Hi, we want a small five-axis picking arm in the catalogue we sell to packing-line builders. Their customers pack food and consumer goods: light pieces off a belt, into a case on the other side, two shifts a day. It carries 2 kg and reaches 900 mm from the middle of its base to its wrist. The wrist should cover at least 1.4 m of height, and the base should swing at least 150° each way. Every arm joint needs 280°/s or better. Products arrive at any angle, so the tool has to twist at 1,800°/s and by half a turn each way. It should come back to the same spot within ±0.5 mm, take a 100 N side load at the tool face, and weigh no more than 80 kg.

It bolts to a 400 mm square stand top with four M16 anchors on a 300 mm square; plugs may overhang. Our grippers want a 45 mm spigot, a 26 mm pilot, and four M4 and a 4 mm dowel on a 36 mm circle. They need six conductors and four 4 mm air tubes, with nothing along the arm that can snag. Our controller cabinet gives 200 V three-phase, 2 kW. The arm gets wiped and splashed but not hosed, and any grease must be food-safe. It must hold still when the power fails, and a runaway base swing must not tear its cables.

We'll build about 300 a year, at a middle price: cost matters, but downtime costs our customers more. We're machine builders with our own shop. We can't grind gear teeth, and we can't precision-bore anything big.

## Design

**Where the weight sits**

The payload is small, and the arm's own mass will set the drives. I take 100 N at the tool as the hard case, since 2 kg at 5 g is 2 × 5 × 9.81 = 98 N. The other case is the arm stretched out level, held all day.

The reach is split into a lower arm of 350 mm and an upper arm of 550 mm. Equal links of 450 mm also reach 900 mm, but they put the elbow, with everything mounted round it, 100 mm further out. At an estimated 11.5 kg for the upper arm, that costs the shoulder about 11 N m. With the shoulder 430 mm up and ±120° of swing, the wrist goes from 430 + 900 = 1,330 mm down to 430 − 175 − 550 = −295 mm.

The wrist needs two 100 W motors, 1.7 kg together. Placed at the wrist they would load the shoulder with 1.7 × 9.81 × 0.9 = 15 N m, so they sit at the elbow and drive through the forearm. The elbow motor lies low in the turret. On the elbow's own axis its 126 mm length would stand far out of an arm side that is 84 mm thick there and has to hold the reducer too. One belt takes its drive to a jack shaft on the shoulder axis, and a second runs up inside the arm.

The lower arm has two sides, and the upper arm swings between them. A single side would be simpler, but the elbow reducer's bearing would then take all the tilting. Here a 60 × 90 mm crossed roller bearing on the opposite side shares it and ties the two sides together.

**Five drives**

The base swing (S) and the shoulder (L) each get a 750 W motor and a hollow cycloidal reducer of 59 to 1. S adds a 39/65 spur pair, which makes 98.3 to 1; L adds a 30/48 belt, which makes 94.4 to 1. At about 73 % efficiency L holds 2.39 × 94.4 × 0.73 = 165 N m. On estimated masses and centres, the stretched arm with its load needs 9.81 × (11.5 × 0.175 + 11.5 × 0.5 + 3.5 × 0.97) = 109 N m. The side load asks S for 100 × 0.97 = 97 N m, against 175 N m rated.

The elbow (U) gets 400 W and a strain wave reducer, 96 to 1 in all. That reducer weighs 2.0 kg where the cycloidal one weighs 7.1 kg, which matters out here. It bears 63 N m, and the stretched upper arm needs about 9.81 × (11.5 × 0.15 + 3.5 × 0.62) = 38 N m.

Wrist pitch (B) uses a 27/51 spur pair, a mitre pair and a flat strain wave reducer, 94.4 to 1. The side load asks 100 × 0.066 = 6.6 N m at the tool face. With the weight 50 mm further out it is 11.6 N m, against 11 N m rated and 23 N m peak.

All motors have spring-applied brakes. L's holds 3.2 × 94.4 = 302 N m before losses.

**A fast twist through a hollow wrist**

The twist (T) is the awkward axis. A 50 to 1 reducer at the tool would be stiff and nearly free of play, but 2,000°/s is 333 rpm, and its motor would have to turn at 16,700 rpm. So T runs at 16.7 to 1: a 5 to 1 planetary head, an 18/60 spur pair and two mitre pairs.

Two concentric steel tubes in the forearm carry B and T. T's is 22 × 1 mm. At 7 N m its plain wall sees 7,000 × 11 / 7,290 = 11 MPa.

The gears are hobbed or milled in 16MnCr5 and case-hardened. We can't grind flanks, so each mesh needs play for hardening distortion. At the tool this adds up: 0.12/30 + 0.10/15 + 0.10/18 rad is 0.93°, and the planetary head's 5 arcmin bring it to 0.95°. Shims set the T mitre pairs. B's mitre pair needs none, because its 0.25 mm of play is divided by the reducer: 0.25/23/50 rad is 0.012°.

The forearm narrows to a 66 mm tube with a 4.5 mm wall. Where the flare ends, the side load gives 100 × 341 / 12,500 = 2.7 MPa, where even untreated A356 yields near 80, and the tube beyond bends by about 0.05 mm.

**Castings that can't be bored**

Eleven housings and links are sand-cast in A356. At 300 a year, dies for eleven different shapes would not pay. The castings get draft, and 2 mm of stock where they are machined. The base plate is routed from 6061 plate.

The arm sides are too large for us to bore precisely. Their bearing seats are routed 0.05 mm loose and the bearings are bedded in retaining compound. Two clamp rings also lock the crossed roller bearing. Small carriers and gear cases are turned or milled from 6061, where we can hold real fits. Hose guides and cable jaws are printed in PA12, since their curved or flared ways would need costly moulds.

**Lines inside, from plate to tool**

An outside hose pack would be easier to change, but it snags. So everything runs inside, through hollow joints.

The power and signal trunks are gripped under the neck and again 240 mm further along. S twists that stretch by 170/0.24 = 708° a metre, so they are loose cores in braid, laid slack. The gripper's lines have 1,170 mm free between the elbow and the tool. T and B together twist them by up to 420°, or 360° a metre. In the forearm they lie in a standing steel liner and touch nothing that turns.

If S runs away, a dog on the turret meets a soft steel blade in the base plate at 171.5°. The blade yields at 44 × 12² / 4 × 235 = 372 N m. An estimated 265 J bends it by 265/372 rad, or 41°; it is then changed.

Three motors shut in the turret need air, so two louvred fan openings, one of them filtered, serve them. The motors are IP67 and the encoder board sits in a sealed box. V-rings close the gaps of the arm's joints, and a shaft seal closes the tool flange's.

**Putting it together**

The S reducer, gears, motor and neck go into the turret, which is then set on the base plate. The shoulder and elbow drives follow, then the drive arm. The belt arm, elbow reducer and elbow housing are joined on the bench and slid on. The wrist is built onto the forearm with its tubes, and the forearm is bolted to the elbow. Harness and grease go in before the covers close.

For service, the harness parts at plugs and unions in the turret, so that the shoulder belt can come out. A hatch opens on the arm belt's tensioner, and each of the gripper's lines can be drawn out alone.

**Against the brief**

- Payload 2 kg: met on torque, as worked above.
- Reach: met, 900 mm to the wrist.
- Height: met, 1,625 mm. The lowest part is usable only clear of the stand's corners.
- Base swing: met, ±170°. Twist range: met, ±270°.
- Joint speed: met; S is slowest at 320°/s.
- Twist speed: met, 2,000°/s. If B pitches against it at its full 380°/s, T's motor would need 6,600 rpm, over its 6,000, so the controller must slow one of them. At the brief's speeds it needs 5,800.
- Repeatability: to be tested. The twist's 0.95° of play moves a grip 20 mm off the tool axis by 0.3 mm.
- Side load: met on the forearm, and within the drives' peaks in any direction. Pressing down on the stretched arm it passes the ratings of L (109 + 97 = 206 N m against 165) and U (38 + 62 = 100 against 63), so they bear it only for moments; whether that is enough must be asked of the buyer. The whole arm's deflection is to be tested.
- Mass: met, 72 kg.
- Stand: met, the plate is 346 mm over its edge pads. Anchors and tool face: met.
- Conductors, air and snagging: met as far as the tool face.
- Supply: to be tested. The motors' ratings add up to 2.1 kW, so the cycle must keep the mean below 2 kW.
- Power failure: met, with a brake on every axis, as long as the belts hold: L and U are braked through theirs, and hold 302 N m against 109 and 1.5 × 96 = 144 against 38. A snapped belt would drop the arm on anyone under it, so L and U still need brakes on their reducers' input shafts before release. The manual must also demand a fence round the cell, and props under both links before anyone reaches beneath them. Both belong to the line builder's cell, and the arm is sold without them.
- Runaway: to be tested. Only S has a stop of its own; the other axes rely on the controller, and still need stops or limit switches.
- Splashes: to be tested. Louvres and screw heads will hold dirt: the heads need caps, and the louvres smooth hoods.
- Grease: met but for the motors and fans, whose bearing grease must still be specified as H1. The gear cases and the wrist take food grade H1, and the sealed reducers and bearings are ordered with it.
- Two shifts: to be tested, above all the twisted trunks and the noise of unground gears. The lives of reducers, bearings and belts must be worked out first.
- Our shop: to be tested. No flank is ground, but the reducers' pilots, up to 140 mm, have only 0.04 mm of play in the castings; our router must be shown to hold that, or the seats opened.
- Price: not costed; quotes for the bought units and castings are needed.

design.py (build123d, millimetres) builds the pieces and their assembly, and ends with product, the parts list, where each made piece names the folder of its shop programs. Its other words: bodies: what moves as one, the first standing still; joins: how the copies of a body hold; joints: a tree, each at 0 in the pose drawn; couples: gears, screws, belts and cables; cables: drawn only; order: each copy with the way it comes from, and how far; show: about six seconds of the product at work; stands: false if it is held, hung or bolted down; mounted: what a wall, door or bench holds; yearly: how many are made in a year; spec: the ratings, loads, sizes and flows of such a product; drives: what moves each axis; tools: tool points with their payload. Part 1 of 5:

FILE: design.py
"""Five-axis picking arm, 2 kg at 900 mm: S turret, L shoulder, U elbow, B wrist pitch, T tool twist."""

import math
from functools import cache
from typing import NamedTuple

from build123d import *

# Along the horizontal axes, sizes named _S are measured from the turret's middle toward the belt side (-y).

# ---------------------------------------------------------------- skeleton and pose
SHOULDER_Z = 430
LOWER_ARM = 350
UPPER_ARM = 550
TOOL_S = 92  # the head hangs beside the wrist body
LEAN, BEND, PITCH = -47, 79, 133  # shoulder from upright, elbow and wrist from straight

SIDE = Plane.XZ.location  # x forward, y up, z along the horizontal axes
SHOULDER = SIDE * Pos(0, SHOULDER_Z)
ARM = SHOULDER * Rot(0, 0, 90 - LEAN)
ELBOW = ARM * Pos(LOWER_ARM, 0) * Rot(0, 0, -BEND)
WRIST = ELBOW * Pos(UPPER_ARM, 0)
LENGTHWISE = Plane((0, 0, 0), (0, 0, 1), (1, 0, 0)).location  # z along the link, x along its axis
FORE = ELBOW * LENGTHWISE
APEX = WRIST * LENGTHWISE
HEAD = WRIST * Rot(0, 0, -PITCH) * LENGTHWISE
TOOL = HEAD * Pos(TOOL_S, 0)
FLIP = Rot(180, 0, 0)

STOCK = 2  # left on castings where they are machined
DRAFT = 1.2
LEAD_IN = 0.5
GASKET_T, GASKET_SHEET = 1, 1.2  # squeezed, and as cut
SLIP, WIDE_SLIP = 0.04, 0.1  # a pilot is this much under its bore; the wide one over 120 across
PRESS, SLIDE = 0.012, 0.024  # one ring of a ball bearing is this much tight on its seat, the other this much loose
BEDDING = 0.05  # play of a bearing in a seat of the lower arm, which is routed, not bored; retaining compound fills it
TIGHT, EASY = -0.03, 0.02  # a dowel's two holes are reamed so much off its size
SEAL_MARGIN = 2.5  # a V-ring's lip runs so far inside its body, and so inside the edge of a cast boss, which may lie 1 off its place
DOWEL_L = {3: 8, 4: 8, 5: 16, 6: 16}
# A diamond pin clocks a piece that a pilot or a round dowel locates. Its free end is ground under size and bears on two lands, so that it takes up 0.1 of error in pitch.
DIAMOND_LAND, DIAMOND_ANGLE, DIAMOND_UNDER = {3: 0.9, 4: 1.2, 5: 1.5, 6: 1.8}, 60, 0.04
SHIM_T = 0.5
SEAL_GRIP, LIP_PRESS = 1.6, 0.9  # a rubber ring's bore is this much under its seat, and its lip this much too long
THREAD_PITCH = {3: 0.5, 4: 0.7, 5: 0.8, 6: 1, 8: 1.25, 10: 1.5, 12: 1.75}
CLEARANCE = {3: 3.4, 4: 4.5, 5: 5.5, 6: 6.6, 8: 9}
COUNTERSINK = {CLEARANCE[d]: 2.24 * d for d in (4, 5)}  # ISO 10642
DRILL_POINT = 0.3  # of its diameter
UP = (Align.CENTER, Align.CENTER, Align.MIN)
DOWN = (Align.CENTER, Align.CENTER, Align.MAX)


# ---------------------------------------------------------------- features
class Holes(NamedTuple):
    """Like holes. Each place lies in the face, with its z pointing out of the metal."""
    places: list
    d: float
    depth: float
    kind: str = "through"  # or "blind", "flat", "countersunk", "reamed", "blind reamed", "tapped", "tapped through"


class Bore(NamedTuple):
    """A stepped bore: (diameter, depth from the face), widest first. Those listed in fits have a lead-in."""
    place: Plane
    steps: list
    fits: tuple = ()


class Turned(NamedTuple):
    """The outer and inner contours of a round piece, as (radius, z) with z rising."""
    outer: list
    inner: list


def circle_of(pcd, count, start=0, centre=(0, 0)):
    return at_angles(pcd, [start + 360 * k / count for k in range(count)], centre)


def at_angles(pcd, angles, centre=(0, 0)):
    return [(centre[0] + pcd / 2 * math.cos(math.radians(a)), centre[1] + pcd / 2 * math.sin(math.radians(a))) for a in angles]


def corners_of(width, height, centre=(0, 0)):
    return [(centre[0] + i * width / 2, centre[1] + j * height / 2) for i, j in ((1, 1), (-1, 1), (-1, -1), (1, -1))]


def mirrored(points):
    return [*points, *((-x, y) for x, y in points if x)]


def on(way, level, points=((0, 0),)):
    """Places on the face that looks along way ("+X" to "-Z") at that level; points give the other two coordinates."""
    k = "XYZ".index(way[1])
    normal = [float(way[0] + "1") * (i == k) for i in range(3)]
    return [Plane((*p[:k], level, *p[k:]), (k != 0, k == 0, 0), normal) for p in points]


def face(way, level, centre=(0, 0)):
    return on(way, level, [centre])[0]


def radial(d, z, angles, centre=(0, 0), frame=Location()):
    return [Plane(frame * Plane((centre[0] + x, centre[1] + y, z), (0, 0, 1), (x, y, 0)).location) for x, y in at_angles(d, angles)]


ABOUT_X = face("+X", 0).location


def home_mark(places):
    """Each axis has two, one on either side of its gap. A gauge with two pins goes into both when the axis is at home."""
    return Holes(places, 3, 3, "blind reamed")


def core_hole(holes):
    """Diameter and depth of the drilling under a blind thread or reamed seat."""
    if holes.kind == "blind reamed":
        return round(holes.d - 0.2, 1), holes.depth + 0.5
    pitch = THREAD_PITCH[holes.d]
    return holes.d - pitch, holes.depth + 2 * pitch


def drill(*patterns):
    for holes in patterns:
        with Locations(*[place.location for place in holes.places]):
            Cylinder(holes.d / 2, holes.depth, align=DOWN, mode=Mode.SUBTRACT)
            if holes.kind in ("tapped", "blind reamed"):
                d, depth = core_hole(holes)
                Cylinder(d / 2, depth, align=DOWN, mode=Mode.SUBTRACT)
                if holes.kind == "blind reamed":
                    with Locations((0, 0, -depth)):
                        Cone(0, d / 2, DRILL_POINT * d, align=DOWN, mode=Mode.SUBTRACT)
            elif holes.kind == "countersunk":
                Cone(holes.d / 2, COUNTERSINK[holes.d] / 2, (COUNTERSINK[holes.d] - holes.d) / 2, align=DOWN, mode=Mode.SUBTRACT)


def half_section(points):
    """A face in the xz plane through (radius, z) points."""
    return Face(Wire.make_polygon([(r, 0, z) for r, z in points]))


def bore(*bores):
    for b in bores:
        points, top = [(0, 0)], 0
        for d, depth in b.steps:
            points += [(d / 2 + LEAD_IN, top), (d / 2, top - LEAD_IN)] if d in b.fits else [(d / 2, top)]
            points.append((d / 2, top := -depth))
        revolve(b.place * half_section([*points, (0, top)]), Axis(b.place.origin, b.place.z_dir), mode=Mode.SUBTRACT)


def face_off(place):
    """Takes away all that stands above the face."""
    split(bisect_by=place, keep=Keep.BOTTOM)


def stepped(start, steps, inside=False, edge=LEAD_IN):
    """A contour from (diameter, z of its end) steps, with its outside corners broken."""
    points, way = [], -1 if inside else 1
    for k, (d, end) in enumerate(steps):
        for z, sense, j in ((start, 1, k - 1), (end, -1, k + 1)):
            drop = way * (d - steps[j][0]) / 2 if 0 <= j < len(steps) else edge * 2
            c = min(edge, drop / 2) if drop > 0.4 else 0
            points += [(d / 2 - way * c, z), (d / 2, z + sense * c)][::sense] if c else [(d / 2, z)]
        start = end
    return points


def spin(turned, mode=Mode.ADD):
    inner = turned.inner or [(0, turned.outer[0][1]), (0, turned.outer[-1][1])]
    revolve(half_section([*turned.outer, *inner[::-1]]), Axis.Z, mode=mode)


def rounded_rectangle(plane, width, height, radius, centre=(0, 0)):
    with BuildSketch(plane) as sketch:
        with Locations(centre):
            RectangleRounded(width, height, radius)
    return sketch.sketch


def rounded_polygon(plane, corners):
    """A sketch through (x, y, corner radius) points, listed anticlockwise."""
    with BuildSketch(plane) as sketch:
        Polygon(*[c[:2] for c in corners], align=None)
        for x, y, radius in corners:
            if radius:
                fillet(sketch.vertices().sort_by_distance((x, y, 0))[0], radius)
    return sketch.sketch


def discs(plane, d, centres=((0, 0),)):
    with BuildSketch(plane) as sketch:
        with Locations(*centres):
            Circle(d / 2)
    return sketch.sketch


def level(z):
    return Plane.XY.offset(z)


def drafted(sketch, above, below, taper=DRAFT):
    """Extrudes a sketch on the parting both ways, with draft."""
    extrude(sketch, above, taper=taper)
    extrude(-sketch.faces()[0], below, taper=taper)


def cone_between(d0, z0, d1, z1, centre=(0, 0), mode=Mode.ADD):
    with Locations((*centre, min(z0, z1))):
        low, high = (d0, d1) if z0 < z1 else (d1, d0)
        if low == high:
            Cylinder(low / 2, abs(z1 - z0), align=UP, mode=mode)
        else:
            Cone(low / 2, high / 2, abs(z1 - z0), align=UP, mode=mode)


def rod(d, z0, z1, centre=(0, 0), mode=Mode.ADD):
    cone_between(d, z0, d, z1, centre, mode)


def flat_piece(outline, thickness, holes=(), hole_d=0, window=None):
    """A piece cut from sheet, on z = 0."""
    with BuildPart() as piece:
        extrude(outline, thickness)
        if window:
            extrude(window, thickness, mode=Mode.SUBTRACT)
        if holes:
            drill(Holes(on("+Z", thickness, holes), hole_d, thickness))
    return piece.part


# ---------------------------------------------------------------- bought units
class Reducer(NamedTuple):
    """A hollow reducer. Its flange seats on z = 0, the output looks up, the input shaft down."""
    name: str
    ratio: int
    grams: tuple  # housing, output, input shaft
    flange: tuple  # diameter, thickness, bolt circle, screws, their size
    body: tuple  # diameter, depth under the seat
    output: tuple  # diameter, height over the seat, bolt circle, screws, their size
    input: tuple  # diameter, depth under the seat, bolt circle, size of its six screws
    bore: float

    def flange_holes(self, centre=(0, 0)):
        return circle_of(*self.flange[2:4], 180 / self.flange[3], centre)

    def output_holes(self, centre=(0, 0)):
        return circle_of(*self.output[2:4], 180 / self.output[3], centre)

    def dowel(self):
        """Place and diameter of the dowel that clocks the output. It is pressed into the link and slides in here, so that no press loads the bearings."""
        return (self.output[2] / 2, 0), min(self.output[4], 6)

    def input_holes(self):
        return circle_of(self.input[2], 6, 30)


MAIN_REDUCER = Reducer("cycloidal reducer, hollow unit 175, 59 to 1, 260 N m, with angular contact main bearings and H1 grease, bore 46", 59, (4900, 1850, 320), (175, 15, 158, 12, 6), (140, 30), (118, 30, 88, 8, 8), (64, 37, 55, 4), 46)
ELBOW_REDUCER = Reducer("strain wave reducer, hollow unit 25, 80 to 1, 63 N m, with crossed roller bearing and H1 grease, bore 29", 80, (1428, 420, 200), (115, 9, 102, 12, 4), (90, 27.5), (76, 21, 57, 12, 4), (42, 33.5, 35.5, 3), 29)
WRIST_REDUCER = Reducer("strain wave reducer, flat hollow unit 17, 50 to 1, 11 N m, with crossed roller bearing and H1 grease, bore 19", 50, (300, 140, 60), (84, 7, 74, 8, 3), (64, 9), (54, 17, 40, 12, 3), (25, 17, 0, 0), 19)
REDUCER_BACK_HOLES = at_angles(124, (60, 150, -150, -60))  # M5, in the main reducer's back
REDUCER_BACK_PILOT = 112
WRIST_BACK_HOLES, WRIST_BACK_SPIGOT = at_angles(56, (40, 113, -113, -40)), (50, 44, 1.5)  # M3, in the wrist reducer's back; outside, inside, height


class Motor(NamedTuple):
    """An AC servo motor. Its face is z = 0 and its shaft points up."""
    name: str
    torque: tuple  # rated and peak at the shaft, N m
    grams: tuple  # stator, rotor, brake, encoder
    square: float
    flange: tuple  # thickness, pilot, bolt circle, screw size
    shaft: tuple  # diameter, length, key width
    lengths: tuple  # gear head, stator, brake, encoder

    def holes(self, centre=(0, 0)):
        return circle_of(self.flange[2], 4, 45, centre)


MOTOR_750 = Motor("AC servo motor 750 W 200 V 4.4 A, 6000 rpm, IP67, with thermal protector, 24 V brake of 3.2 N m and 20 bit absolute encoder", (2.39, 8.36), (1500, 650, 600, 150), 80, (8, 70, 90, 6), (19, 35, 6), (0, 82, 36, 25))
MOTOR_400 = Motor("AC servo motor 400 W 200 V 2.5 A, 6000 rpm, IP67, with thermal protector, 24 V brake of 1.5 N m and 20 bit absolute encoder", (1.27, 4.46), (800, 330, 500, 120), 60, (6, 50, 70, 5), (14, 30, 5), (0, 68, 35, 23))
MOTOR_100 = Motor("AC servo motor 100 W 200 V 0.9 A, 6000 rpm, IP67, with thermal protector, 24 V brake of 0.32 N m and 20 bit absolute encoder", (0.318, 1.11), (260, 90, 230, 70), 40, (5, 30, 46, 4), (8, 25, 0), (0, 56, 38, 22))
MOTOR_GEARED = Motor("AC servo motor 100 W 200 V 0.9 A, IP67, with planetary head 5 to 1 of 5 arcmin backlash and H1 grease, thermal protector, 24 V brake of 0.32 N m and 20 bit absolute encoder", (1.35, 4.7), (560, 190, 230, 70), 40, (5, 30, 46, 4), (8, 25, 0), (46, 56, 38, 22))
KEY_L, KEY_BACK = 18, 17  # its length, and its middle from the shaft's end
SHAFT_FLAT = 0.5

BEARING_SIZES = {"6004": (20, 42, 12), "6704": (20, 27, 4), "6803": (17, 26, 5), "6804": (20, 32, 7), "6805": (25, 37, 7), "6806": (30, 42, 7), "6808": (40, 52, 7), "6816": (80, 100, 10)}
CROSSED_ROLLER, ROLLER_PCD = (60, 90, 13), 74.2
FAN_SIZE, FAN_T, FAN_PITCH = 92, 25, 82.5
FAN_WINDOW = (96, 96, 6.5)
PLUG_D, GREASE_PLUG_D = 10, 6

# harness
LINE_D, LINES_PCD = 4, 6.9  # four air tubes and the user cable
LEAD_D, LEADS_PCD = 4.5, 13.2  # of the wrist's motors and encoders
POWER_TRUNK_D, SIGNAL_TRUNK_D = 10, 8
HARNESS_SECTION, LINER_T = (22.4, 11.6), 8
CLIP_D, CLIP_W, CLIP_T, CLIP_LINER, CLIP_BEND = 18, 15, 1, 1.8, 1.5  # P-clip: bore, its band's width and thickness, the rubber, the upper leg's bend
CLIP_REACH, CLIP_END, CLIP_RUN, CLIP_ARC, CLIP_WIDE = 17, 24.5, 7.85, 296, 17.4  # from its axis to the screw, the legs' end and the rubber's end; the rubber's wrap and width
CLIP_HEIGHT, CLIP_GRIP = CLIP_D / 2 + CLIP_LINER + CLIP_T, 2 * CLIP_T + 0.2
HARNESS_PLUG_D, HARNESS_PLUG_L, HARNESS_NECK_D, HARNESS_NECK_L, HARNESS_NUT_T = 30, 70, 24, 15, 4
CLAMP_WINDOW, LINER_MIDDLE = (26, 18.5, 5.5), 9.5
EARTH_D, LUG_T, LUG_MOUTH = 2.6, 0.8, (11.8, 0, 2)

# HTD 5M belts, 15 wide
BELT_PITCH, BELT_W, BELT_BACK, BELT_LAND = 5, 15, 1.2, 0.57
GROOVE_W, GROOVE_DEPTH = 3.2, 2.2
PULLEY_HUB_L, PULLEY_L = 8, 28
IDLER_D, IDLER_L, IDLER_HUB_D, IDLER_HUB_L, IDLER_THROW = 40, 18, 24, 25, 5


def pitch_radius(teeth):
    return teeth * BELT_PITCH / math.tau


def on_wheel(wheel, angle, out=0):
    return wheel[0] + Vector(math.cos(angle), math.sin(angle)) * (wheel[1] + out)


class Belt(NamedTuple):
    """An endless belt round pulley 1 at the origin and pulley 2 on +x."""
    teeth: int
    first: int
    second: int
    fixed: float = 0  # centres that can't be set; a roller on the back of the upper run then takes up the slack
    shift: float = 0  # from where it leaves pulley 1 to the first tooth

    def centres(self):
        r1, r2 = pitch_radius(self.first), pitch_radius(self.second)
        lean = 0
        for _ in range(8):
            centres = (self.teeth * BELT_PITCH - r1 * (math.pi + 2 * lean) - r2 * (math.pi - 2 * lean)) / (2 * math.cos(lean))
            lean = math.asin((r1 - r2) / centres)
        return self.fixed or centres

    def wheels(self):
        """Clockwise from pulley 1: centre, pitch radius (negative on the belt's back), and the angles at which the belt arrives and leaves."""
        r1, r2, idler_r = pitch_radius(self.first), pitch_radius(self.second), IDLER_D / 2 + BELT_BACK
        idler = []
        if self.fixed:  # each half of the run is an S round a pulley and the roller
            half, slack, lean = self.fixed / 2, self.teeth * BELT_PITCH - 2 * self.fixed - math.tau * r1, 0.2
            for _ in range(40):
                lean *= math.sqrt(slack / 2 / ((half - (r1 + idler_r) * math.sin(lean)) / math.cos(lean) + (r1 + idler_r) * lean - half))
            idler = [(Vector(half, (r1 + idler_r) / math.cos(lean) - half * math.tan(lean)), -idler_r)]
        circles = [(Vector(), r1), *idler, (Vector(self.centres(), 0), r2)]
        leaves = [math.atan2((b - a).Y, (b - a).X) + math.acos((ra - rb) / (b - a).length) for (a, ra), (b, rb) in zip(circles, circles[1:] + circles[:1])]
        return [(centre, r, leaves[k] + (leaves[k - 1] - leaves[k]) % math.copysign(math.tau, r), leaves[k]) for k, (centre, r) in enumerate(circles)]

    def legs(self):
        """Each wheel after pulley 1, and that last: the length of the run up to it and of the wrap round it."""
        wheels = self.wheels()
        return [(to, (on_wheel(to, to[2]) - on_wheel(start, start[3])).length, to[1] * (to[2] - to[3])) for start, to in zip(wheels, wheels[1:] + wheels[:1])]

    def pitch(self):
        return sum(run + wrap for _, run, wrap in self.legs()) / self.teeth

    def points(self, stations):
        """stations: (clockwise from where the belt leaves pulley 1, outside the pitch line)."""
        legs, length, found = self.legs(), self.pitch() * self.teeth, []
        for along, out in stations:
            along %= length
            for wheel, run, wrap in legs:
                if along <= run + wrap:
                    angle, short = wheel[2] - max(along - run, 0) / wheel[1], max(run - along, 0)
                    found.append(on_wheel(wheel, angle, out) - Vector(math.sin(angle), -math.cos(angle)) * short)
                    break
                along -= run + wrap
        return found

    def pulleys(self):
        """Where pulley 1, the idler if there is one, and pulley 2 stand, each with a groove on a belt tooth."""
        _, r1, _, top = self.wheels()[0]
        places, along = [Rot(0, 0, math.degrees(top - self.shift / r1))], -self.shift
        for (centre, r, arrives, _), run, wrap in self.legs()[:-1]:
            places.append(Pos(centre) * Rot(0, 0, math.degrees(arrives + (along + run) % self.pitch() / r)))
            along += run + wrap
        return places

    def toward(self, x):
        """The turn about pulley 1 that puts pulley 2 below it, at that x."""
        return Rot(0, 0, -math.degrees(math.acos(x / self.centres())))

    def drop(self, x):
        return math.sqrt(self.centres() ** 2 - x ** 2)


L_MOTOR_X, U_MOTOR_X = 52, -66
L_BELT, U_BELT = Belt(125, 48, 30), Belt(120, 36, 30)
JACK_TURN = (U_BELT.toward(U_MOTOR_X) * U_BELT.pulleys()[0]).orientation.Z
ARM_BELT = Belt(178, 36, 36, LOWER_ARM)  # 10 longer than its shortest way, so that it goes on slack
ARM_BELT = ARM_BELT._replace(shift=(ARM_BELT.wheels()[0][3] + math.radians(90 - LEAN - JACK_TURN)) * pitch_radius(ARM_BELT.first) % BELT_PITCH)
L_BELT_S, U_BELT_S, ARM_BELT_S = -25, 61, 156


class Spur(NamedTuple):
    module: float
    teeth: int
    z0: float
    z1: float
    backlash: float = 0.16  # of the mesh; each gear takes half

    def tip(self):
        return self.module * (self.teeth + 2)


class Mitre(NamedTuple):
    """Straight bevel teeth on a 45 degree cone, with the apex at the origin and the body on +z."""
    module: float
    teeth: int
    width: float
    backlash: float

    def heel(self):
        return self.module * self.teeth / math.sqrt(2)

    def point(self, distance, height):
        """(radius, z) at a cone distance; height is in modules over the pitch cone."""
        h = height * self.module * distance / self.heel()
        return (distance + h) / math.sqrt(2), (distance - h) / math.sqrt(2)


PRESSURE_ANGLE = 20
# A shim behind each gear of the T pairs sets the mean backlash; 0.05 of the module leaves room for what hardening puts out of round.
# The B pair has no shims: its backlash also takes up the errors in both gears' places, and the reducer behind it divides that play
B_MITRE, T_MITRE, HEAD_MITRE = Mitre(2, 23, 5, 0.25), Mitre(2, 15, 5.5, 0.1), Mitre(2, 18, 5, 0.1)

# ---------------------------------------------------------------- base
PLATE, PLATE_T, PLATE_R = 336, 20, 18
PLATE_PAD_W, PLATE_PAD_OUT = 50, 5  # datum pads on the edges
AIR_PAD_W = 96  # the one under the connector box also takes the air inlets
ANCHOR_PITCH = 300  # M16 anchors
WELL_D, WELL_DEPTH = 184, 16  # cable well under the neck
FOOT_PCD, FOOT_ANGLES, FOOT_D, FOOT_Z = 300, (30, 60, 120, 150, 210, 240, 300, 330), 20, 32
FOOT_EDGE_R, FOOT_BLEND_R = 2, 6
FOOT_DOWEL_ANGLE = 30
FOOT_DOWELS = circle_of(200, 2, FOOT_DOWEL_ANGLE)  # a round one and a diamond pin
NECK_D, NECK_BORE, NECK_Z, NECK_FLOOR_Z = 206, 188, 58, 33.5
NECK_BOSS_D, NECK_BOSS_Y, NECK_BOSS_Z = 20, -106, 38
# The stop is a blade of soft steel in a slot of the plate, and yields at 372 N m. A runaway at full speed brings 205 J (114 of the arm and its load,
# 91 of the spinning drive), and 265 J under power: that bends it by 41 degrees, and it is then changed. It would slip under the dog at 63 degrees, after 410 J.
STOP_W, STOP_H, STOP_T, STOP_X, STOP_Z = 44, 69, 12, -136, 4
# Its slot takes rolled plate that is 0.5 over size. The set screw drives the blade's two corners into the round end, which centres it
STOP_SLOT_L, STOP_SLOT_W = 55, STOP_T + 0.8
STOP_SLOT_END = STOP_X + STOP_W / 2 + (STOP_SLOT_W - math.sqrt(STOP_SLOT_W ** 2 - STOP_T ** 2)) / 2
# The connector box stands outside the sweep of the turret's dog; a duct in the plate leads under the neck's wall to the well
BOX_W, BOX_Y0, BOX_Y, BOX_Z, DUCT_Z, PANEL_T = 96, 141, 162, 62, 46, 3
BOX_MIDDLE = (0, (PLATE_T + BOX_Z) / 2)
BOX_MOUTH, DUCT_W, DUCT_Y0, DUCT_Y1, DUCT_WALL = (84, 32, 11, BOX_MIDDLE), 82, 106, 150, 5
SOCKETS, SOCKET_D = [(-31, 37), (31, 37)], 16  # signals, user
POWER_FLANGE, POWER_FLANGE_T, POWER_D, POWER_L, POWER_CUT_OUT, POWER_PITCH = 33.3, 2.5, 27, 16, 28.5, 27  # bayonet shell 18
POWER_SPACER = (34, 34, 3)  # it stands under the power socket, so that the wires have 27 to turn down into the duct
POWER_SPACER_L = 24
WELL_Z = 11.5  # the cables and tubes lie so high in the well
AIR_X = (-27, -9, 9, 27)  # air inlets in the plate's edge: their tubes lie in the duct and the well, where nothing moves
# Two jaws under the neck grip all that rises into the turret, and shut in the heads of the output's screws
JAW_D, JAW_BORE, JAW_Z0, JAW_TRAY_T, JAW_NIP, JAW_POCKET_D = 126, 68, 4.5, 1.5, 0.3, 13.6
JAW_SCREWS = circle_of(112, 4, 22.5)
POWER_X, SIGNAL_LANE_X, THIN_ANGLES, THIN_PITCH = 4, -5, (135, 45), 5
JAW_WAYS = [(POWER_TRUNK_D, 90, -POWER_X), (SIGNAL_TRUNK_D, 90, -SIGNAL_LANE_X), *[(LINE_D, angle, k * THIN_PITCH) for angle in THIN_ANGLES for k in (-1, 0, 1)]]  # diameter, direction, how far aside
JAW_GAP = 5  # the two trunks touch, so their ways are open to each other over this height
S_SEAT_Z, S_TURN = 62, -45  # the S motor stands toward this angle
S_OUTPUT_Z = S_SEAT_Z - MAIN_REDUCER.output[1]
S_BACK_Z = S_SEAT_Z + MAIN_REDUCER.body[1]
SLEEVE_D, SLEEVE_BORE, SLEEVE_L, SLEEVE_FLANGE_D, SLEEVE_FLANGE_T = 44, 39, 100, 66, 4
SLEEVE_SCREWS = circle_of(56, 4, 45)
SLEEVE_Z = PLATE_T + SLEEVE_FLANGE_T
BOX_SCREWS = corners_of(BOX_W - 11, BOX_Z - PLATE_T - 11, BOX_MIDDLE)
MAIN_DOWEL_XY, MAIN_DOWEL_D = MAIN_REDUCER.dowel()

PLATE_ANCHORS = Holes(on("+Z", PLATE_T, corners_of(ANCHOR_PITCH, ANCHOR_PITCH)), 18, PLATE_T)
PLATE_DOWELS = Holes(on("+Z", PLATE_T, mirrored([(153, 118)])), 10, PLATE_T, "reamed")
PLATE_TAPS = Holes(on("+Z", PLATE_T, at_angles(FOOT_PCD, FOOT_ANGLES)), 8, PLATE_T, "tapped through")
PLATE_FOOT_DOWELS = Holes(on("+Z", PLATE_T, FOOT_DOWELS), 6 + TIGHT, 8, "blind reamed")
PLATE_STOP_TAP = Holes(on("-X", -PLATE / 2 - PLATE_PAD_OUT, [(0, 12)]), 6, 12, "tapped through")
PLATE_DRAINS = Holes(on("+Y", PLATE / 2 + PLATE_PAD_OUT, mirrored([(38, PLATE_T - WELL_DEPTH + 3)])), 6, PLATE / 2 + PLATE_PAD_OUT - DUCT_Y1 + 8)  # always open, level with the well's floor
PLATE_AIR = Holes(on("+Y", PLATE / 2 + PLATE_PAD_OUT, [(x, WELL_Z) for x in AIR_X]), 12, PLATE / 2 + PLATE_PAD_OUT - DUCT_Y1, "tapped through")
NECK_SEAT = Bore(face("+Z", S_OUTPUT_Z + 2.5), [(MAIN_REDUCER.output[0], 2.5)], (MAIN_REDUCER.output[0],))
NECK_SLEEVE_SEAT = Bore(face("-Z", PLATE_T), [(SLEEVE_FLANGE_D + 1, SLEEVE_FLANGE_T), (SLEEVE_D, S_OUTPUT_Z - PLATE_T)], (SLEEVE_D,))
NECK_FEET = Holes(on("-Z", PLATE_T, at_angles(FOOT_PCD, FOOT_ANGLES)), CLEARANCE[8], FOOT_Z - PLATE_T)
NECK_SPOT_FACES = Holes(on("+Z", FOOT_Z + 1.5, at_angles(FOOT_PCD, FOOT_ANGLES)), 23, 1.5, "flat")
NECK_OUTPUT_HOLES = Holes(on("-Z", PLATE_T, MAIN_REDUCER.output_holes()), CLEARANCE[8], S_OUTPUT_Z - PLATE_T)
NECK_SLEEVE_TAPS = Holes(on("-Z", SLEEVE_Z, SLEEVE_SCREWS), 4, S_OUTPUT_Z - SLEEVE_Z, "tapped through")
NECK_BOX_TAPS = Holes(on("+Y", BOX_Y, BOX_SCREWS), 4, 9.5, "tapped")
NECK_PLUG = Holes(on("-Y", NECK_BOSS_Y, [(0, NECK_BOSS_Z)]), 8, 12.5, "tapped through")  # through it the reducer's seal is inspected
NECK_FOOT_DOWELS = Holes(on("-Z", PLATE_T, FOOT_DOWELS), 6 + EASY, 9, "blind reamed")
NECK_OUTPUT_DOWEL = Holes(on("-Z", PLATE_T, [MAIN_DOWEL_XY]), MAIN_DOWEL_D + TIGHT, S_OUTPUT_Z - PLATE_T, "reamed")
NECK_DRAINS = Holes(on("-Z", PLATE_T, at_angles(157, (180, 270))), 9, NECK_FLOOR_Z - PLATE_T)
NECK_JAW_TAPS = Holes(on("-Z", PLATE_T, JAW_SCREWS), 4, S_OUTPUT_Z - PLATE_T, "tapped through")
JAW_HOLES = Holes(on("-Z", JAW_Z0, JAW_SCREWS), CLEARANCE[4], PLATE_T - JAW_Z0, "countersunk")
S_HOME_ANGLE = 150
NECK_MARK = home_mark(radial(NECK_D - 1.5, 51, [S_HOME_ANGLE]))
NECK_EARTH_TAP = Holes(on("-Z", PLATE_T, [(78, 10)]), 4, 9, "tapped")

# ---------------------------------------------------------------- turret: x forward, y up, z toward the belt side
TURRET_HALF, TURRET_Y0, TURRET_R, WAIST_Y, WAIST_R, TURRET_TOP_HALF = 128, 77, 28, 284, 20, 75
TURRET_NEAR_S, TURRET_FAR_S, TURRET_EDGE, TURRET_WALL, TURRET_FLOOR_Y = 100, -45, 9, 7, 90
BARREL = [(77, 113), (80, 98), (88, 64), (95, 28), (97, 0)]  # radius at each S
BARREL_FAR_D, BARREL_BLEND, L_SEAT_S, HUB_S = 191, 22, -71, 111
COLLAR_D, COLLAR_Y, SPIGOT_D, SPIGOT_Y = 198, 67, 186, 59
DOG_X0, DOG_X1, DOG_W, DOG_Y0, DOG_Y1 = 107, 138, 22, 49, 104  # it meets the stop blade at 171.5 degrees
PEG_X, PEG_S, PEG_D, PEG_Y, PEG_BLEND = 72, -56, 20, 523, 8  # seat of a lifting eye, plugged in use
PORT_BOSS, PORT_BLEND = (26, 18, 5), 8  # round the plug in the barrel: foot, top, height
PORT = radial(198, -9, [-13], (0, SHOULDER_Z))[0]
GREASE_Z, GREASE_PIPE = 96, (4, 2.5, 58, 124)  # from the plug in the dog to the S gear case: diameter, bore, from and to x
COVER_W, COVER_H, COVER_R, COVER_Y, COVER_SEAT_S = 250, 230, 36, 195, 102
COVER_SCREWS = mirrored([(0, 303), (66, 303), (118, 234), (118, 156), (66, 87), (0, 87)])
OPENING = (214, 203, 28, (0, 193))
ANNEX_HALF, ANNEX_Y0, ANNEX_Y1, ANNEX_FOOT_R, ANNEX_TOP_R, ANNEX_S, ANNEX_WALL = 120.5, 77.5, 307, 26, 62, -76, 11
ANNEX_SCREWS = mirrored([(104, 96), (107, 241), (34, 294)])
L_MOTOR_XY = (L_MOTOR_X, SHOULDER_Z - L_BELT.drop(L_MOTOR_X))
U_MOTOR_XY = (U_MOTOR_X, SHOULDER_Z - U_BELT.drop(U_MOTOR_X))
L_WEB_S, U_WEB_S, WEB_T, MOTOR_PLATE_T, SLOT_L = -45, 33, 9, 6, 6
L_PLATE, L_SLOTS, L_WINDOW = (88, 122, 18), (52, 102), (74, 80, 8)
U_PLATE, U_SLOTS, U_WINDOW = (76, 128, 12), (46, 108), (66, 86, 6)
WEB_Y0, WEB_Y1, BAND = 139, 188, (196, 47, 4, (0, 163.5))  # pad for the board and the terminals
BOARD_W, BOARD_H, BOARD_R, BOARD_T, BOARD_XY = 92, 48, 2, 1.6, (-53, 161)
BOARD_HOLES = corners_of(83, 36)
# The board is shut in a box. Its leads are drawn through the lid, and through holes in the gasket that grip them, before they get their plugs
BOARD_BOX, BOARD_BOX_WALL, BOARD_BOX_FLOOR, BOARD_POSTS, POST_STUD = (101, 57, 5), 2.5, 2, (8, 20), 6
BOARD_Z = BOARD_BOX_FLOOR + BOARD_POSTS[0]
BOARD_BOX_H = BOARD_Z + BOARD_T + BOARD_POSTS[1]
BOARD_GASKET_T, BOARD_GASKET_SHEET = 1.7, 2
FAN_WIRE_D, FAN_WIRE_PITCH = 1.6, 3
BOARD_PLUGS = {"trunk": (-22, 15), "S": (-27, -17), "L": (-9, -17), "U": (9, -17), "B": (27, -17), "T": (27, -7), "cover fan": (10, 17), "housing fan": (24, 17)}
BOARD_LEADS = {"trunk": 8, "S": 5, "L": 5, "U": 5, "B": LEAD_D, "T": LEAD_D}
LAMP_XY, LAMP_WINDOW_D = (40, -9), 6  # the board's lamp shows through the clear gasket and a hole in the lid
CELL_XY = (-14, -0.5)  # holder of the encoders' back-up cell
CELL_PEGS = Holes(on("+Z", BOARD_T, corners_of(46.5, 12, CELL_XY)[1::2]), 2.64, BOARD_T)
TERMINAL_XY, TERMINAL_PITCH, TERMINAL_BOX = (50, 145), 72, (62, 24, 45)  # the splices of the power trunk are potted in this box; the leads leave its face for good
TERMINAL_LEADS = {"trunk": (-22, -4), "S": (-10.5, -5), "L": (-1.5, -5), "U": (7.5, -5), "B": (16, -5), "T": (24, -5),
                  "turret earth": (-26, 7), "brakes": (-17, 7), "housing earth": (0, 7), "lower earth": (10, 7), "upper earth": (20, 7)}
TRUNK_X, TRUNK_Y, TRUNK_SCREWS_Y = -17.5, 228, (163, 177)  # where a bracket on the web grips the trunks
TRUNK_FLOOR_Y = TRUNK_Y - LINER_MIDDLE
RISER_X, RISER_CLIP_Y, HARNESS_PLUG_Y = -14.5, 285, 256  # a clip behind the elbow motor's web grips the arm harness, and a fork on the bracket its plug
JACK_FLANGE_D, JACK_SEAT_S, JACK_SCREWS = 124, 107, circle_of(106, 6)

TURRET_S_SEAT = Bore(face("-Y", SPIGOT_Y), [(MAIN_REDUCER.flange[0] + 2, S_SEAT_Z - SPIGOT_Y), (MAIN_REDUCER.body[0], TURRET_FLOOR_Y - SPIGOT_Y)], (MAIN_REDUCER.body[0],))
TURRET_L_SEAT = Bore(face("-Z", L_SEAT_S, (0, SHOULDER_Z)), [(MAIN_REDUCER.body[0], 21)], (MAIN_REDUCER.body[0],))
TURRET_JACK_SEAT = Bore(face("+Z", HUB_S, (0, SHOULDER_Z)), [(JACK_FLANGE_D, HUB_S - JACK_SEAT_S)], (JACK_FLANGE_D,))
TURRET_S_TAPS = Holes(on("-Y", S_SEAT_Z, circle_of(*MAIN_REDUCER.flange[2:4], 15 - S_TURN)), 6, 11.5, "tapped")
TURRET_L_TAPS = Holes(on("-Z", L_SEAT_S, MAIN_REDUCER.flange_holes((0, SHOULDER_Z))), 6, 12, "tapped")
TURRET_JACK_TAPS = Holes(on("+Z", JACK_SEAT_S, [(x, y + SHOULDER_Z) for x, y in JACK_SCREWS]), 6, 14, "tapped through")
TURRET_COVER_TAPS = Holes(on("+Z", COVER_SEAT_S, COVER_SCREWS), 5, 10.5, "tapped")
TURRET_ANNEX_TAPS = Holes(on("-Z", ANNEX_S, ANNEX_SCREWS), 6, 13, "tapped")
TURRET_L_PLATE_TAPS = Holes(on("-Z", L_WEB_S, corners_of(*L_SLOTS, L_MOTOR_XY)), 6, WEB_T, "tapped through")
TURRET_U_PLATE_TAPS = Holes(on("+Z", U_WEB_S, corners_of(*U_SLOTS, U_MOTOR_XY)), 6, WEB_T, "tapped through")
TURRET_BOARD_TAPS = Holes(on("-Z", L_WEB_S, [(BOARD_XY[0] - x, BOARD_XY[1] + y) for x, y in BOARD_HOLES]), 3, WEB_T, "tapped through")
TURRET_TERMINAL_TAPS = Holes(on("-Z", L_WEB_S, [(TERMINAL_XY[0] + k * TERMINAL_PITCH / 2, TERMINAL_XY[1]) for k in (-1, 1)]), 4, WEB_T, "tapped through")
TURRET_TRUNK_TAPS = Holes(on("-Z", L_WEB_S, [(TRUNK_X, y) for y in TRUNK_SCREWS_Y]), 5, WEB_T, "tapped through")
TURRET_EARTH_TAP = Holes(on("-Z", L_WEB_S, [(3, 172)]), 4, WEB_T, "tapped through")
TURRET_CLIP_TAP = Holes(on("+Z", U_WEB_S, [(RISER_X - CLIP_REACH, RISER_CLIP_Y)]), 6, WEB_T, "tapped through")
TURRET_DRAINS = Holes(on("-Y", TURRET_Y0, [(-85, 70), (-88, -58)]), 6, TURRET_FLOOR_Y + 1 - TURRET_Y0)  # always open
TURRET_GREASE_WAY = Holes(on("+X", DOG_X1, [(GREASE_Z, 0)]), GREASE_PIPE[0] - 0.1, 28)
TURRET_PLUGS = [  # the S gears' grease inlet, the lifting eye's thread, and the port for a gauge on the shoulder's belt
    Holes(on("+X", DOG_X1, [(GREASE_Z, 0)]), PLUG_D, 9, "tapped"), Holes(on("+Y", PEG_Y, [(PEG_X, PEG_S)]), PLUG_D, 18, "tapped"), Holes([PORT], PLUG_D, 12, "tapped through"),
]
L_HOME_ANGLE = 170  # the lower arm stands upright
TURRET_MARKS = home_mark(radial(COLLAR_D, 72, [S_HOME_ANGLE], frame=SIDE.inverse()) + radial(158, 105, [L_HOME_ANGLE], (0, SHOULDER_Z)))

# large motor cover and the louvre plates
COVER_FACE_S, COVER_FLANGE_T, COVER_WALL, COVER_LEAN, COVER_EDGE = 178, 6, 4.5, 10, 21
COVER_FOOT_S = COVER_SEAT_S + GASKET_T
SCALLOP_R, SCALLOP_EDGE = 16, 4
LOUVRE_T, LOUVRE, LOUVRE_PITCH = 1.5, (70, 10, 5), 15
GRILLE, GRILLE_Y, GRILLE_SCREWS, GRILLE_LOUVRES, GRILLE_DROP = (140, 140, 8), 197, (118, 118), 6, 6
GRILLE_SIDE_SCREWS = [(48, 51), (48, -51)]
VENT, VENT_AT, VENT_SCREWS, VENT_LOUVRES, VENT_X = (130, 120, 8), (177, -143), (114, 106), 4, 123
VENT_PAD = [(101, 104), (116, 104), (VENT_X + 4, 117), (VENT_X + 4, 237), (112, 252), (101, 252)]  # it runs along the housing and the turret
FAN_XY, COVER_ROOF_T, FILTER_D, FILTER_T = (0, GRILLE_Y - GRILLE_DROP), 6, 100, 4  # a mat behind the louvres keeps spray and dust from the fan
COVER_FAN_WINDOW = Bore(face("+Z", COVER_FACE_S, FAN_XY), [(FILTER_D, FILTER_T - 1), (FAN_SIZE - 4, COVER_ROOF_T + 0.5)])
COVER_FAN_HOLES = Holes(on("+Z", COVER_FACE_S, corners_of(FAN_PITCH, FAN_PITCH, FAN_XY)), CLEARANCE[4], COVER_ROOF_T)
COVER_FAN_COUNTERBORES = Holes(COVER_FAN_HOLES.places, 8.5, 2.5, "flat")
COVER_DRAIN = Holes(on("-Y", COVER_Y - COVER_H / 2, [(33, COVER_FOOT_S + 9)]), 6, 8)
COVER_HOLES = Holes(on("-Z", COVER_FOOT_S, COVER_SCREWS), CLEARANCE[5], COVER_FLANGE_T + 1)
COVER_SPOT_FACES = Holes(on("+Z", COVER_FOOT_S + COVER_FLANGE_T + 1, COVER_SCREWS), 11, 1, "flat")
COVER_GRILLE_TAPS = Holes(on("+Z", COVER_FACE_S, corners_of(*GRILLE_SCREWS, (0, GRILLE_Y))), 4, 6, "tapped through")
COVER_SIDE_TAPS = Holes(on("+Z", COVER_FACE_S, [(x, y + GRILLE_Y) for x, y in GRILLE_SIDE_SCREWS]), 3, COVER_ROOF_T, "tapped through")

# housing of the shoulder and elbow motors, and its end cover
HOUSING_S0, HOUSING_S1, HOUSING_INSET, HOUSING_WALL = ANNEX_S - GASKET_T, -208, 2, 5
END_INSET, END_T, END_EDGE, END_SKIN, END_RIM = 4.5, 11, 8, 4, 18
END_S = HOUSING_S1 - GASKET_T
HOUSING_HOLES = Holes(on("+Z", HOUSING_S0, ANNEX_SCREWS), 7, HOUSING_S0 - HOUSING_S1)
HOUSING_VENT_TAPS = Holes(on("+X", VENT_X, corners_of(*VENT_SCREWS[::-1], VENT_AT)), 4, 12, "tapped through")
HOUSING_SCREWS, END_SCREWS = ANNEX_SCREWS[2::3], [p for k, p in enumerate(ANNEX_SCREWS) if k % 3 < 2]  # the top two hold the housing while its end cover is off
HOUSING_COUNTERBORES = Holes(on("-Z", HOUSING_S1, HOUSING_SCREWS), 11, 13, "flat")
HOUSING_EARTH_XY = (0, 288)
HOUSING_EARTH_SEAT = Holes(on("-Z", HOUSING_S1, [HOUSING_EARTH_XY]), 18, 8, "flat")
HOUSING_EARTH_TAP = Holes(on("-Z", HOUSING_S1 + HOUSING_EARTH_SEAT.depth, [HOUSING_EARTH_XY]), 4, 9, "tapped")
HOUSING_DRAINS = Holes(on("-Y", ANNEX_Y0 + HOUSING_INSET, mirrored([(80, HOUSING_S0 - 8)])), 6, HOUSING_WALL + 1)
END_HOLES = Holes(on("-Z", -END_T, END_SCREWS), CLEARANCE[6], END_T)
END_COUNTERBORES = Holes(on("-Z", -END_T, END_SCREWS), 11, 4, "flat")

# S gear box on the back of the main reducer, x toward the motor. The reducer's sealed back is its floor. Fluid grease (NLGI 00, H1) is pumped in
# at the plug in the dog until it shows at the level plug in the wall: 61 ml then stand at 104, half way up the teeth and 6 under the mouth of the gear's bore.
S_GEAR, S_PINION = Spur(1.5, 65, 97.5, 110), Spur(1.5, 39, 98, 111)
S_CENTRES = S_GEAR.module * (S_GEAR.teeth + S_PINION.teeth) / 2
S_FRAME = Rot(0, 0, S_TURN)
S_CASE_D, S_CASE_LOBE_D, S_LOBE_Z, S_CASE_FLOOR_Z, S_CASE_Z, S_LID_Z, S_MOTOR_Z = 136, 76, 94, 96.5, 112, 124, 133
S_SEAL = (SLEEVE_D, 55, 6)
S_DOWELS = at_angles(122, (95, -95))  # a round one and a diamond pin
S_INPUT_Z = S_SEAT_Z + MAIN_REDUCER.input[1]
S_GEAR_BLANK = Turned(stepped(S_GEAR.z0, [(S_GEAR.tip(), S_GEAR.z1)]), stepped(S_GEAR.z0, [(MAIN_REDUCER.input[0], S_INPUT_Z), (MAIN_REDUCER.bore, S_GEAR.z1)], True, 0.3))
S_GEAR_HOLES = Holes(on("+Z", S_GEAR.z1, MAIN_REDUCER.input_holes()), CLEARANCE[4], S_GEAR.z1 - S_INPUT_Z)
S_PINION_BLANK = Turned(stepped(S_PINION.z0, [(S_PINION.tip(), S_PINION.z1), (38, 124)]), stepped(S_PINION.z0, [(MOTOR_750.shaft[0], 124)], True))
S_PINION_TAP = Holes(radial(38, 117.5, [0]), 5, 8, "tapped through")
S_CASE_HOLE = Bore(face("+Z", S_CASE_FLOOR_Z), [(S_GEAR.tip() + 5, 6)])  # it passes over the gear
S_CASE_INLET = Holes(radial(S_CASE_D, GREASE_Z, [-S_TURN]), GREASE_PIPE[0] - 0.1, 16)
S_CASE_LEVEL = Holes(radial(S_CASE_D, 106.5, [-77]), GREASE_PLUG_D, 16, "tapped through")
S_CASE_HOLES = Holes(on("+Z", S_CASE_Z, REDUCER_BACK_HOLES), CLEARANCE[5], S_CASE_Z - S_BACK_Z)
S_CASE_DOWELS = Holes(on("+Z", S_CASE_Z, S_DOWELS), 5 + EASY, S_CASE_Z - S_BACK_Z, "reamed")
S_LID_HOLES = Holes(on("+Z", S_LID_Z, REDUCER_BACK_HOLES), CLEARANCE[5], S_LID_Z - S_CASE_Z)
S_LID_DOWELS = Holes(on("+Z", S_LID_Z, S_DOWELS), 5 + TIGHT, S_LID_Z - S_CASE_Z, "reamed")
S_LID_TAPS = Holes(on("+Z", S_MOTOR_Z, MOTOR_750.holes((S_CENTRES, 0))), 6, 14, "tapped")
S_LID_PILOT = Bore(face("+Z", S_MOTOR_Z, (S_CENTRES, 0)), [(MOTOR_750.flange[1], 4), (64, S_MOTOR_Z - S_CASE_Z)], (MOTOR_750.flange[1],))
S_LID_SEAL_SEAT = Bore(face("+Z", S_LID_Z), [(S_SEAL[1], S_SEAL[2]), (SLEEVE_D + 3, S_LID_Z - S_CASE_Z)], (S_SEAL[1],))
S_LID_RELIEF = Bore(face("-Z", S_CASE_Z), [(66, 3.5)])
SLEEVE = Turned(stepped(-SLEEVE_FLANGE_T, [(SLEEVE_FLANGE_D, 0), (SLEEVE_D - SLIP, SLEEVE_L)]), stepped(-SLEEVE_FLANGE_T, [(SLEEVE_BORE, SLEEVE_L)], True, 1))
SLEEVE_HOLES = Holes(on("-Z", -SLEEVE_FLANGE_T, SLEEVE_SCREWS), CLEARANCE[4], SLEEVE_FLANGE_T, "countersunk")

# pulleys on the reducers' input shafts (z = 0 on the shaft's end) and the jack shaft
L_PULLEY_L, U_PULLEY_L, PULLEY_PILOT = 20, 21, 2
BRACKET_T = 4
JACK_D, JACK_S0, JACK_S1, JACK_BEARINGS_S, HUB_BEARING_S = 20, 51, 166, (79, 126), 124
JACK_SHAFT = Turned(stepped(JACK_S0, [(JACK_D - SLIP / 2, 79), (JACK_D + PRESS, 91), (25, 126), (JACK_D + PRESS, 138), (JACK_D - SLIP / 2, JACK_S1)]), [])
JACK_KEYS_S = (69, 148)
JACK_HOUSING = Turned(stepped(79, [(56, JACK_SEAT_S), (JACK_FLANGE_D - WIDE_SLIP, 119), (85, HUB_BEARING_S), (80 + PRESS, 138)]), stepped(79, [(42 + SLIDE, 91), (36, 126), (42 + SLIDE, 138)], True))
JACK_HOUSING_HOLES = Holes(on("+Z", 119, JACK_SCREWS), CLEARANCE[6], 119 - JACK_SEAT_S)
JACK_HOUSING_COUNTERBORES = Holes(on("+Z", 119, JACK_SCREWS), 11, 6.5, "flat")


# ---------------------------------------------------------------- lower arm: x toward the elbow, z outward
class ArmSide(NamedTuple):
    inner: float  # faces of the waist
    outer: float
    hubs: tuple  # shoulder and elbow: (diameter, inner face)
    crowns: tuple  # their diameters at the outer face
    caps: tuple  # shoulder and elbow: (diameter, bolt circle, opening)
    pad: float  # face of the pad under the hatch

    def seat(self):
        return self.outer - 2

    def parting(self):
        return self.inner + 10

    def top(self):
        """The casting lies on its hubs and on the hatch's pad at this level."""
        return self.outer + GASKET_T


WAIST_W, WAIST_BLEND, ARM_WALL, ARM_EDGE, CAP_T = 112, 150, 6, 8, 2
SHOULDER_CAP, ELBOW_CAP, DRIVE_CAP = (149, 132, 116), (139.5, 128, 115), (169, 154, 138)

BELT_ARM = ArmSide(125, 178, ((152, 120), (142, 104)), (150, 140), (SHOULDER_CAP, ELBOW_CAP), 143)
DRIVE_ARM = ArmSide(98, 142, ((192, 72.5), (142, 90)), (172, 140), (DRIVE_CAP, ELBOW_CAP), 112)
HUB_X = (0, LOWER_ARM)
HATCH, HATCH_X, HATCH_SCREWS, HATCH_WINDOW = (60, 86, 6), 175, (43, 74), (48, 60, 7)
HATCH_PAD = [(0, 16, 7), (GASKET_T, 4, 3)]  # the hatch lies flush in a low pad: height, and how much longer and wider than the hatch
ARM_PAD = (24, 54, 7)  # under the hatch
RAMP = [(225, 94, 6), (235, 96, 8.5), (247, 98, 14), (259, 100, 19.5), (272, 102, 21), (320, 108, 21)]  # the drive arm thickens toward the elbow: x, width, thickness
U_SEAT_S, U_SPIGOT_D, U_SPIGOT_S = 111, 124, 95
U_OUTPUT_S = U_SEAT_S - ELBOW_REDUCER.output[1]
L_OUTPUT_Z, L_WEB_Z, L_RECESS = -L_SEAT_S + MAIN_REDUCER.output[1], 113, (174, 98.5)
L_SEAL_D, L_SEAL_Z = 183, 87  # a V-ring on the reducer's flange runs on this face of the drive arm
IDLER_Y = ARM_BELT.wheels()[1][0].Y
CLAMP_PITCH = 40  # of the cable saddle's screws
# A crossed roller bearing on the trunnion holds the upper arm against tilting, and through it ties the belt arm to the drive arm.
# Its rings slide on and are bedded, and two clamps lock them. Each clamp stands 0.3 off its own seat (0.1 at the least), so that it bears on the ring alone: outside, inside, thickness, screws
ROLLER_Z, CLAMP_NIP, TRUNNION_BORE = 95, 0.3, 34
OUTER_CLAMP, INNER_CLAMP = (115, 79, 4, circle_of(102, 8, 22.5)), (69, TRUNNION_BORE, 5, circle_of(50, 8, 22.5))
ROLLER_BOSS_D, ROLLER_BOSS_Z = 132, ROLLER_Z + CROSSED_ROLLER[2] + INNER_CLAMP[2]
OUTER_CLAMP_HOLES = Holes(on("+Z", OUTER_CLAMP[2], OUTER_CLAMP[3]), CLEARANCE[5], OUTER_CLAMP[2], "countersunk")
INNER_CLAMP_HOLES = Holes(on("+Z", INNER_CLAMP[2], INNER_CLAMP[3]), CLEARANCE[4], INNER_CLAMP[2], "countersunk")
INNER_CLAMP_BLANK = Turned(stepped(0, [(INNER_CLAMP[0], INNER_CLAMP[2])]), [(TRUNNION_BORE / 2 + LEAD_IN, 0), (TRUNNION_BORE / 2, LEAD_IN), (TRUNNION_BORE / 2, 2), (TRUNNION_BORE / 2 + 2.5, INNER_CLAMP[2])])
U_HOME_ANGLE = 59  # from the forearm's front; at home it stands square to the lower arm


def cap_taps(side):
    return Holes([p for x, cap in zip(HUB_X, side.caps) for p in on("+Z", side.seat(), circle_of(cap[1], 6, 0, (x, 0)))], 4, 6.5, "tapped")


def hatch_taps(side):
    return Holes(on("+Z", side.seat(), corners_of(*HATCH_SCREWS, (HATCH_X, 0))), 4, 6, "tapped through")


def cap_seats(side):
    return [Bore(face("+Z", side.top(), (x, 0)), [(crown + 2, side.top() - side.seat())]) for x, crown in zip(HUB_X, side.crowns)]


BELT_ARM_BEARING_SEAT = Bore(face("-Z", 120), [(100 + BEDDING, HUB_BEARING_S + 10.5 - 120), (93, 20)], (100 + BEDDING,))
BELT_ARM_REDUCER_SEAT = Bore(face("-Z", U_SPIGOT_S, (LOWER_ARM, 0)), [(ELBOW_REDUCER.flange[0] + 1, U_SEAT_S - U_SPIGOT_S), (ELBOW_REDUCER.body[0], 36)], (ELBOW_REDUCER.body[0],))
BELT_ARM_TAPS = Holes(on("-Z", U_SEAT_S, ELBOW_REDUCER.flange_holes((LOWER_ARM, 0))), 4, 8.5, "tapped")
BELT_ARM_IDLER_TAP = Holes(on("+Z", BELT_ARM.pad, [(HATCH_X - IDLER_THROW, IDLER_Y)]), 6, 11.5, "tapped")
BELT_ARM_MARKS = home_mark(radial(BELT_ARM.hubs[0][0], 126, [L_HOME_ANGLE - 90]) + radial(BELT_ARM.hubs[1][0], 121, [U_HOME_ANGLE - 180], (LOWER_ARM, 0)))
DRIVE_ARM_SEAT = Bore(face("-Z", L_RECESS[1]), [(MAIN_REDUCER.output[0], L_OUTPUT_Z - L_RECESS[1]), (SLEEVE_D, L_WEB_Z + STOCK - L_RECESS[1])], (MAIN_REDUCER.output[0],))
DRIVE_ARM_SEAL_SEAT = Bore(face("-Z", DRIVE_ARM.hubs[0][1]), [(L_SEAL_D + 2, L_SEAL_Z - DRIVE_ARM.hubs[0][1])])
DRIVE_ARM_BEARING_SEAT = Bore(face("-Z", DRIVE_ARM.hubs[1][1], (LOWER_ARM, 0)), [(d, z - DRIVE_ARM.hubs[1][1]) for d, z in (
    (OUTER_CLAMP[0] + 1, ROLLER_Z + CLAMP_NIP), (CROSSED_ROLLER[1] + BEDDING, ROLLER_Z + CROSSED_ROLLER[2]), (OUTER_CLAMP[1] + 1, ROLLER_BOSS_Z))], (CROSSED_ROLLER[1] + BEDDING,))
DRIVE_ARM_BEARING_TAPS = Holes(on("-Z", ROLLER_Z + CLAMP_NIP, [(x + LOWER_ARM, y) for x, y in OUTER_CLAMP[3]]), 5, ROLLER_BOSS_Z - ROLLER_Z - CLAMP_NIP, "tapped through")
DRIVE_ARM_EARTH_TAP = Holes(on("+Z", L_WEB_Z, [(0, -42)]), 4, 9, "tapped")
DRIVE_ARM_SLEEVE_TAPS = Holes(on("+Z", L_WEB_Z, SLEEVE_SCREWS), 4, L_WEB_Z - L_OUTPUT_Z, "tapped through")
DRIVE_ARM_DOWEL = Holes(on("+Z", L_WEB_Z, [MAIN_DOWEL_XY]), MAIN_DOWEL_D + TIGHT, L_WEB_Z - L_OUTPUT_Z, "reamed")
DRIVE_ARM_SPOT_FACE = Bore(face("+Z", L_WEB_Z + STOCK), [(132, STOCK)])
DRIVE_ARM_HOLES = Holes(on("+Z", L_WEB_Z, MAIN_REDUCER.output_holes()), CLEARANCE[8], L_WEB_Z - L_OUTPUT_Z)
DRIVE_ARM_CLAMP_TAPS = Holes(on("+Z", DRIVE_ARM.pad, [(HATCH_X, k * CLAMP_PITCH / 2) for k in (-1, 1)]), 5, 9.5, "tapped")

# ---------------------------------------------------------------- upper arm: z from the elbow to the wrist, y forward, x toward the belt side
ROOT_Z, TAIL_Z, TIP_Z, ELBOW_WALL = 112, -75, 460, 6
ROOT_SECTION, TAIL_SECTION = (70, 81, 81, 67, 67), (67, 76, 78, 14, 14)  # half width, front, back, front and back radius
ELBOW_ROWS = [(TAIL_Z - STOCK, TAIL_SECTION), (-30, (67, 76, 78, 36, 14)), (15, (68, 77, 78, 60, 14)), (58, (68, 77, 78, 64, 16)), (104, (68, 77, 78, 64, 60))]
ROOT_LIP, ROOT_FLANGE_T = 13, 8
LIP_BLEND = (92, (66, 75, 76, 63, 62))  # where the slope under the lip begins
ROOT_ANGLES = [side + 22.5 * k for side in (90, 270) for k in range(-2, 3)]
ROOT_SCREWS = at_angles(138, ROOT_ANGLES)
ROOT_DOWEL_ANGLE, TIP_DOWEL_ANGLE = 101.25, 30
ROOT_DOWEL, TIP_DOWEL = at_angles(138, [ROOT_DOWEL_ANGLE]), at_angles(82, [TIP_DOWEL_ANGLE])
NEAR_BOSS, FAR_BOSS = (141, 92), (144, -82)  # diameter, face
BOSS_BLENDS, OUTPUT_WALL_S = (14, 10), 80
TAIL_SCREWS = corners_of(110, 130, (0, -1))
TAIL_BACK_Z, TAIL_FRONT_Z, TAIL_WALL = -140, -150, 4.5
TAIL_FOOT_Z = TAIL_Z - GASKET_T
CASE_D, CASE_BODY_D, CASE_Z0, CASE_FLOOR_Z, CASE_Z1 = 126, 123, 72, 80, 114  # wrist gear case
CASE_FLATS = 118  # across; they keep it 3 off the cast walls
CASE_SCREWS, CASE_PORT_X, CASE_PORT_Y, CASE_PORT_Z = corners_of(76, 56), 44, 38, 86
CASE_NOTCH, CASE_NOTCH_Y, CASE_NOTCH_R = 40, 23, 10  # each grease port starts square, on the flat of a notch
CLIP_POST_XY, CLIP_POST_L, CLIP_POST_STUD = (46, CLIP_REACH), 60, 10  # it holds the harness on the elbow's axis, as far from the lower arm as can be
TRUNNION_SCREWS, TRUNNION_FLANGE_D = circle_of(96, 6), 122
FOREARM = [(56, 120), (48, 156), (39, 202), (34, 240), (33, 275), (33, 444)]  # radius at each z
FOREARM_WALL, FOREARM_WEB_Z = 4.5, 128
B_TUBE_FLOAT = 1  # the cartridge's bearings alone place the B tube, so its rear bearing stands this far off the floor of its seat
TIP_FLANGE_D, TIP_FLANGE_T, TIP_SCREWS = 94, 8, circle_of(82, 6)
FOREARM_FOOT = [(63.5, ROOT_Z + ROOT_FLANGE_T + 1.5), (53.5, 132)]  # the skirt between the root flange and the cone
FOREARM_SEATS = [(FOREARM_FOOT[0][0], ROOT_Z + ROOT_FLANGE_T, ROOT_Z + ROOT_FLANGE_T + 4), (35.5, TIP_Z - TIP_FLANGE_T - 4, TIP_Z - TIP_FLANGE_T)]  # of the screw heads: inner radius, from, to
SKIRT_SCALLOP_D, SKIRT_SCALLOP_H = 80, 8
SKIRT_SCALLOPS = at_angles(2 * 59 + SKIRT_SCALLOP_D, ROOT_ANGLES)

ELBOW_PILOT = Bore(face("+Z", ROOT_Z), [(CASE_D, ROOT_LIP + 2)], (CASE_D,))
ELBOW_OUTPUT_SEAT = Bore(face("+X", NEAR_BOSS[1]), [(ELBOW_REDUCER.output[0], NEAR_BOSS[1] - U_OUTPUT_S), (44, 14)], (ELBOW_REDUCER.output[0],))
ELBOW_BACK_FACE = Bore(face("-X", OUTPUT_WALL_S - STOCK), [(68, STOCK)])
ELBOW_TRUNNION_SEAT = Bore(face("-X", FAR_BOSS[1]), [(80, 14)], (80,))
ELBOW_OUTPUT_HOLES = Holes(on("+X", U_OUTPUT_S, ELBOW_REDUCER.output_holes()), CLEARANCE[4], U_OUTPUT_S - OUTPUT_WALL_S)
ELBOW_TRUNNION_TAPS = Holes(on("-X", FAR_BOSS[1], TRUNNION_SCREWS), 5, 14, "tapped through")
ELBOW_ROOT_TAPS = Holes(on("+Z", ROOT_Z, ROOT_SCREWS), 5, 9.5, "tapped")
ELBOW_TAIL_TAPS = Holes(on("-Z", TAIL_Z, TAIL_SCREWS), 6, 11, "tapped")
ELBOW_PLUGS = Holes(on("+X", 68, [(-CASE_PORT_Y, CASE_PORT_Z)]) + on("-X", -68, [(CASE_PORT_Y, CASE_PORT_Z)]), PLUG_D, 16, "tapped through")  # over the gear case's grease ports
ELBOW_OUTPUT_DOWEL = Holes(on("+X", U_OUTPUT_S, [ELBOW_REDUCER.dowel()[0][::-1]]), ELBOW_REDUCER.dowel()[1] + TIGHT, U_OUTPUT_S - OUTPUT_WALL_S, "reamed")
ELBOW_ROOT_DOWEL = Holes(on("+Z", ROOT_Z, ROOT_DOWEL), 4 + TIGHT, 4, "blind reamed")
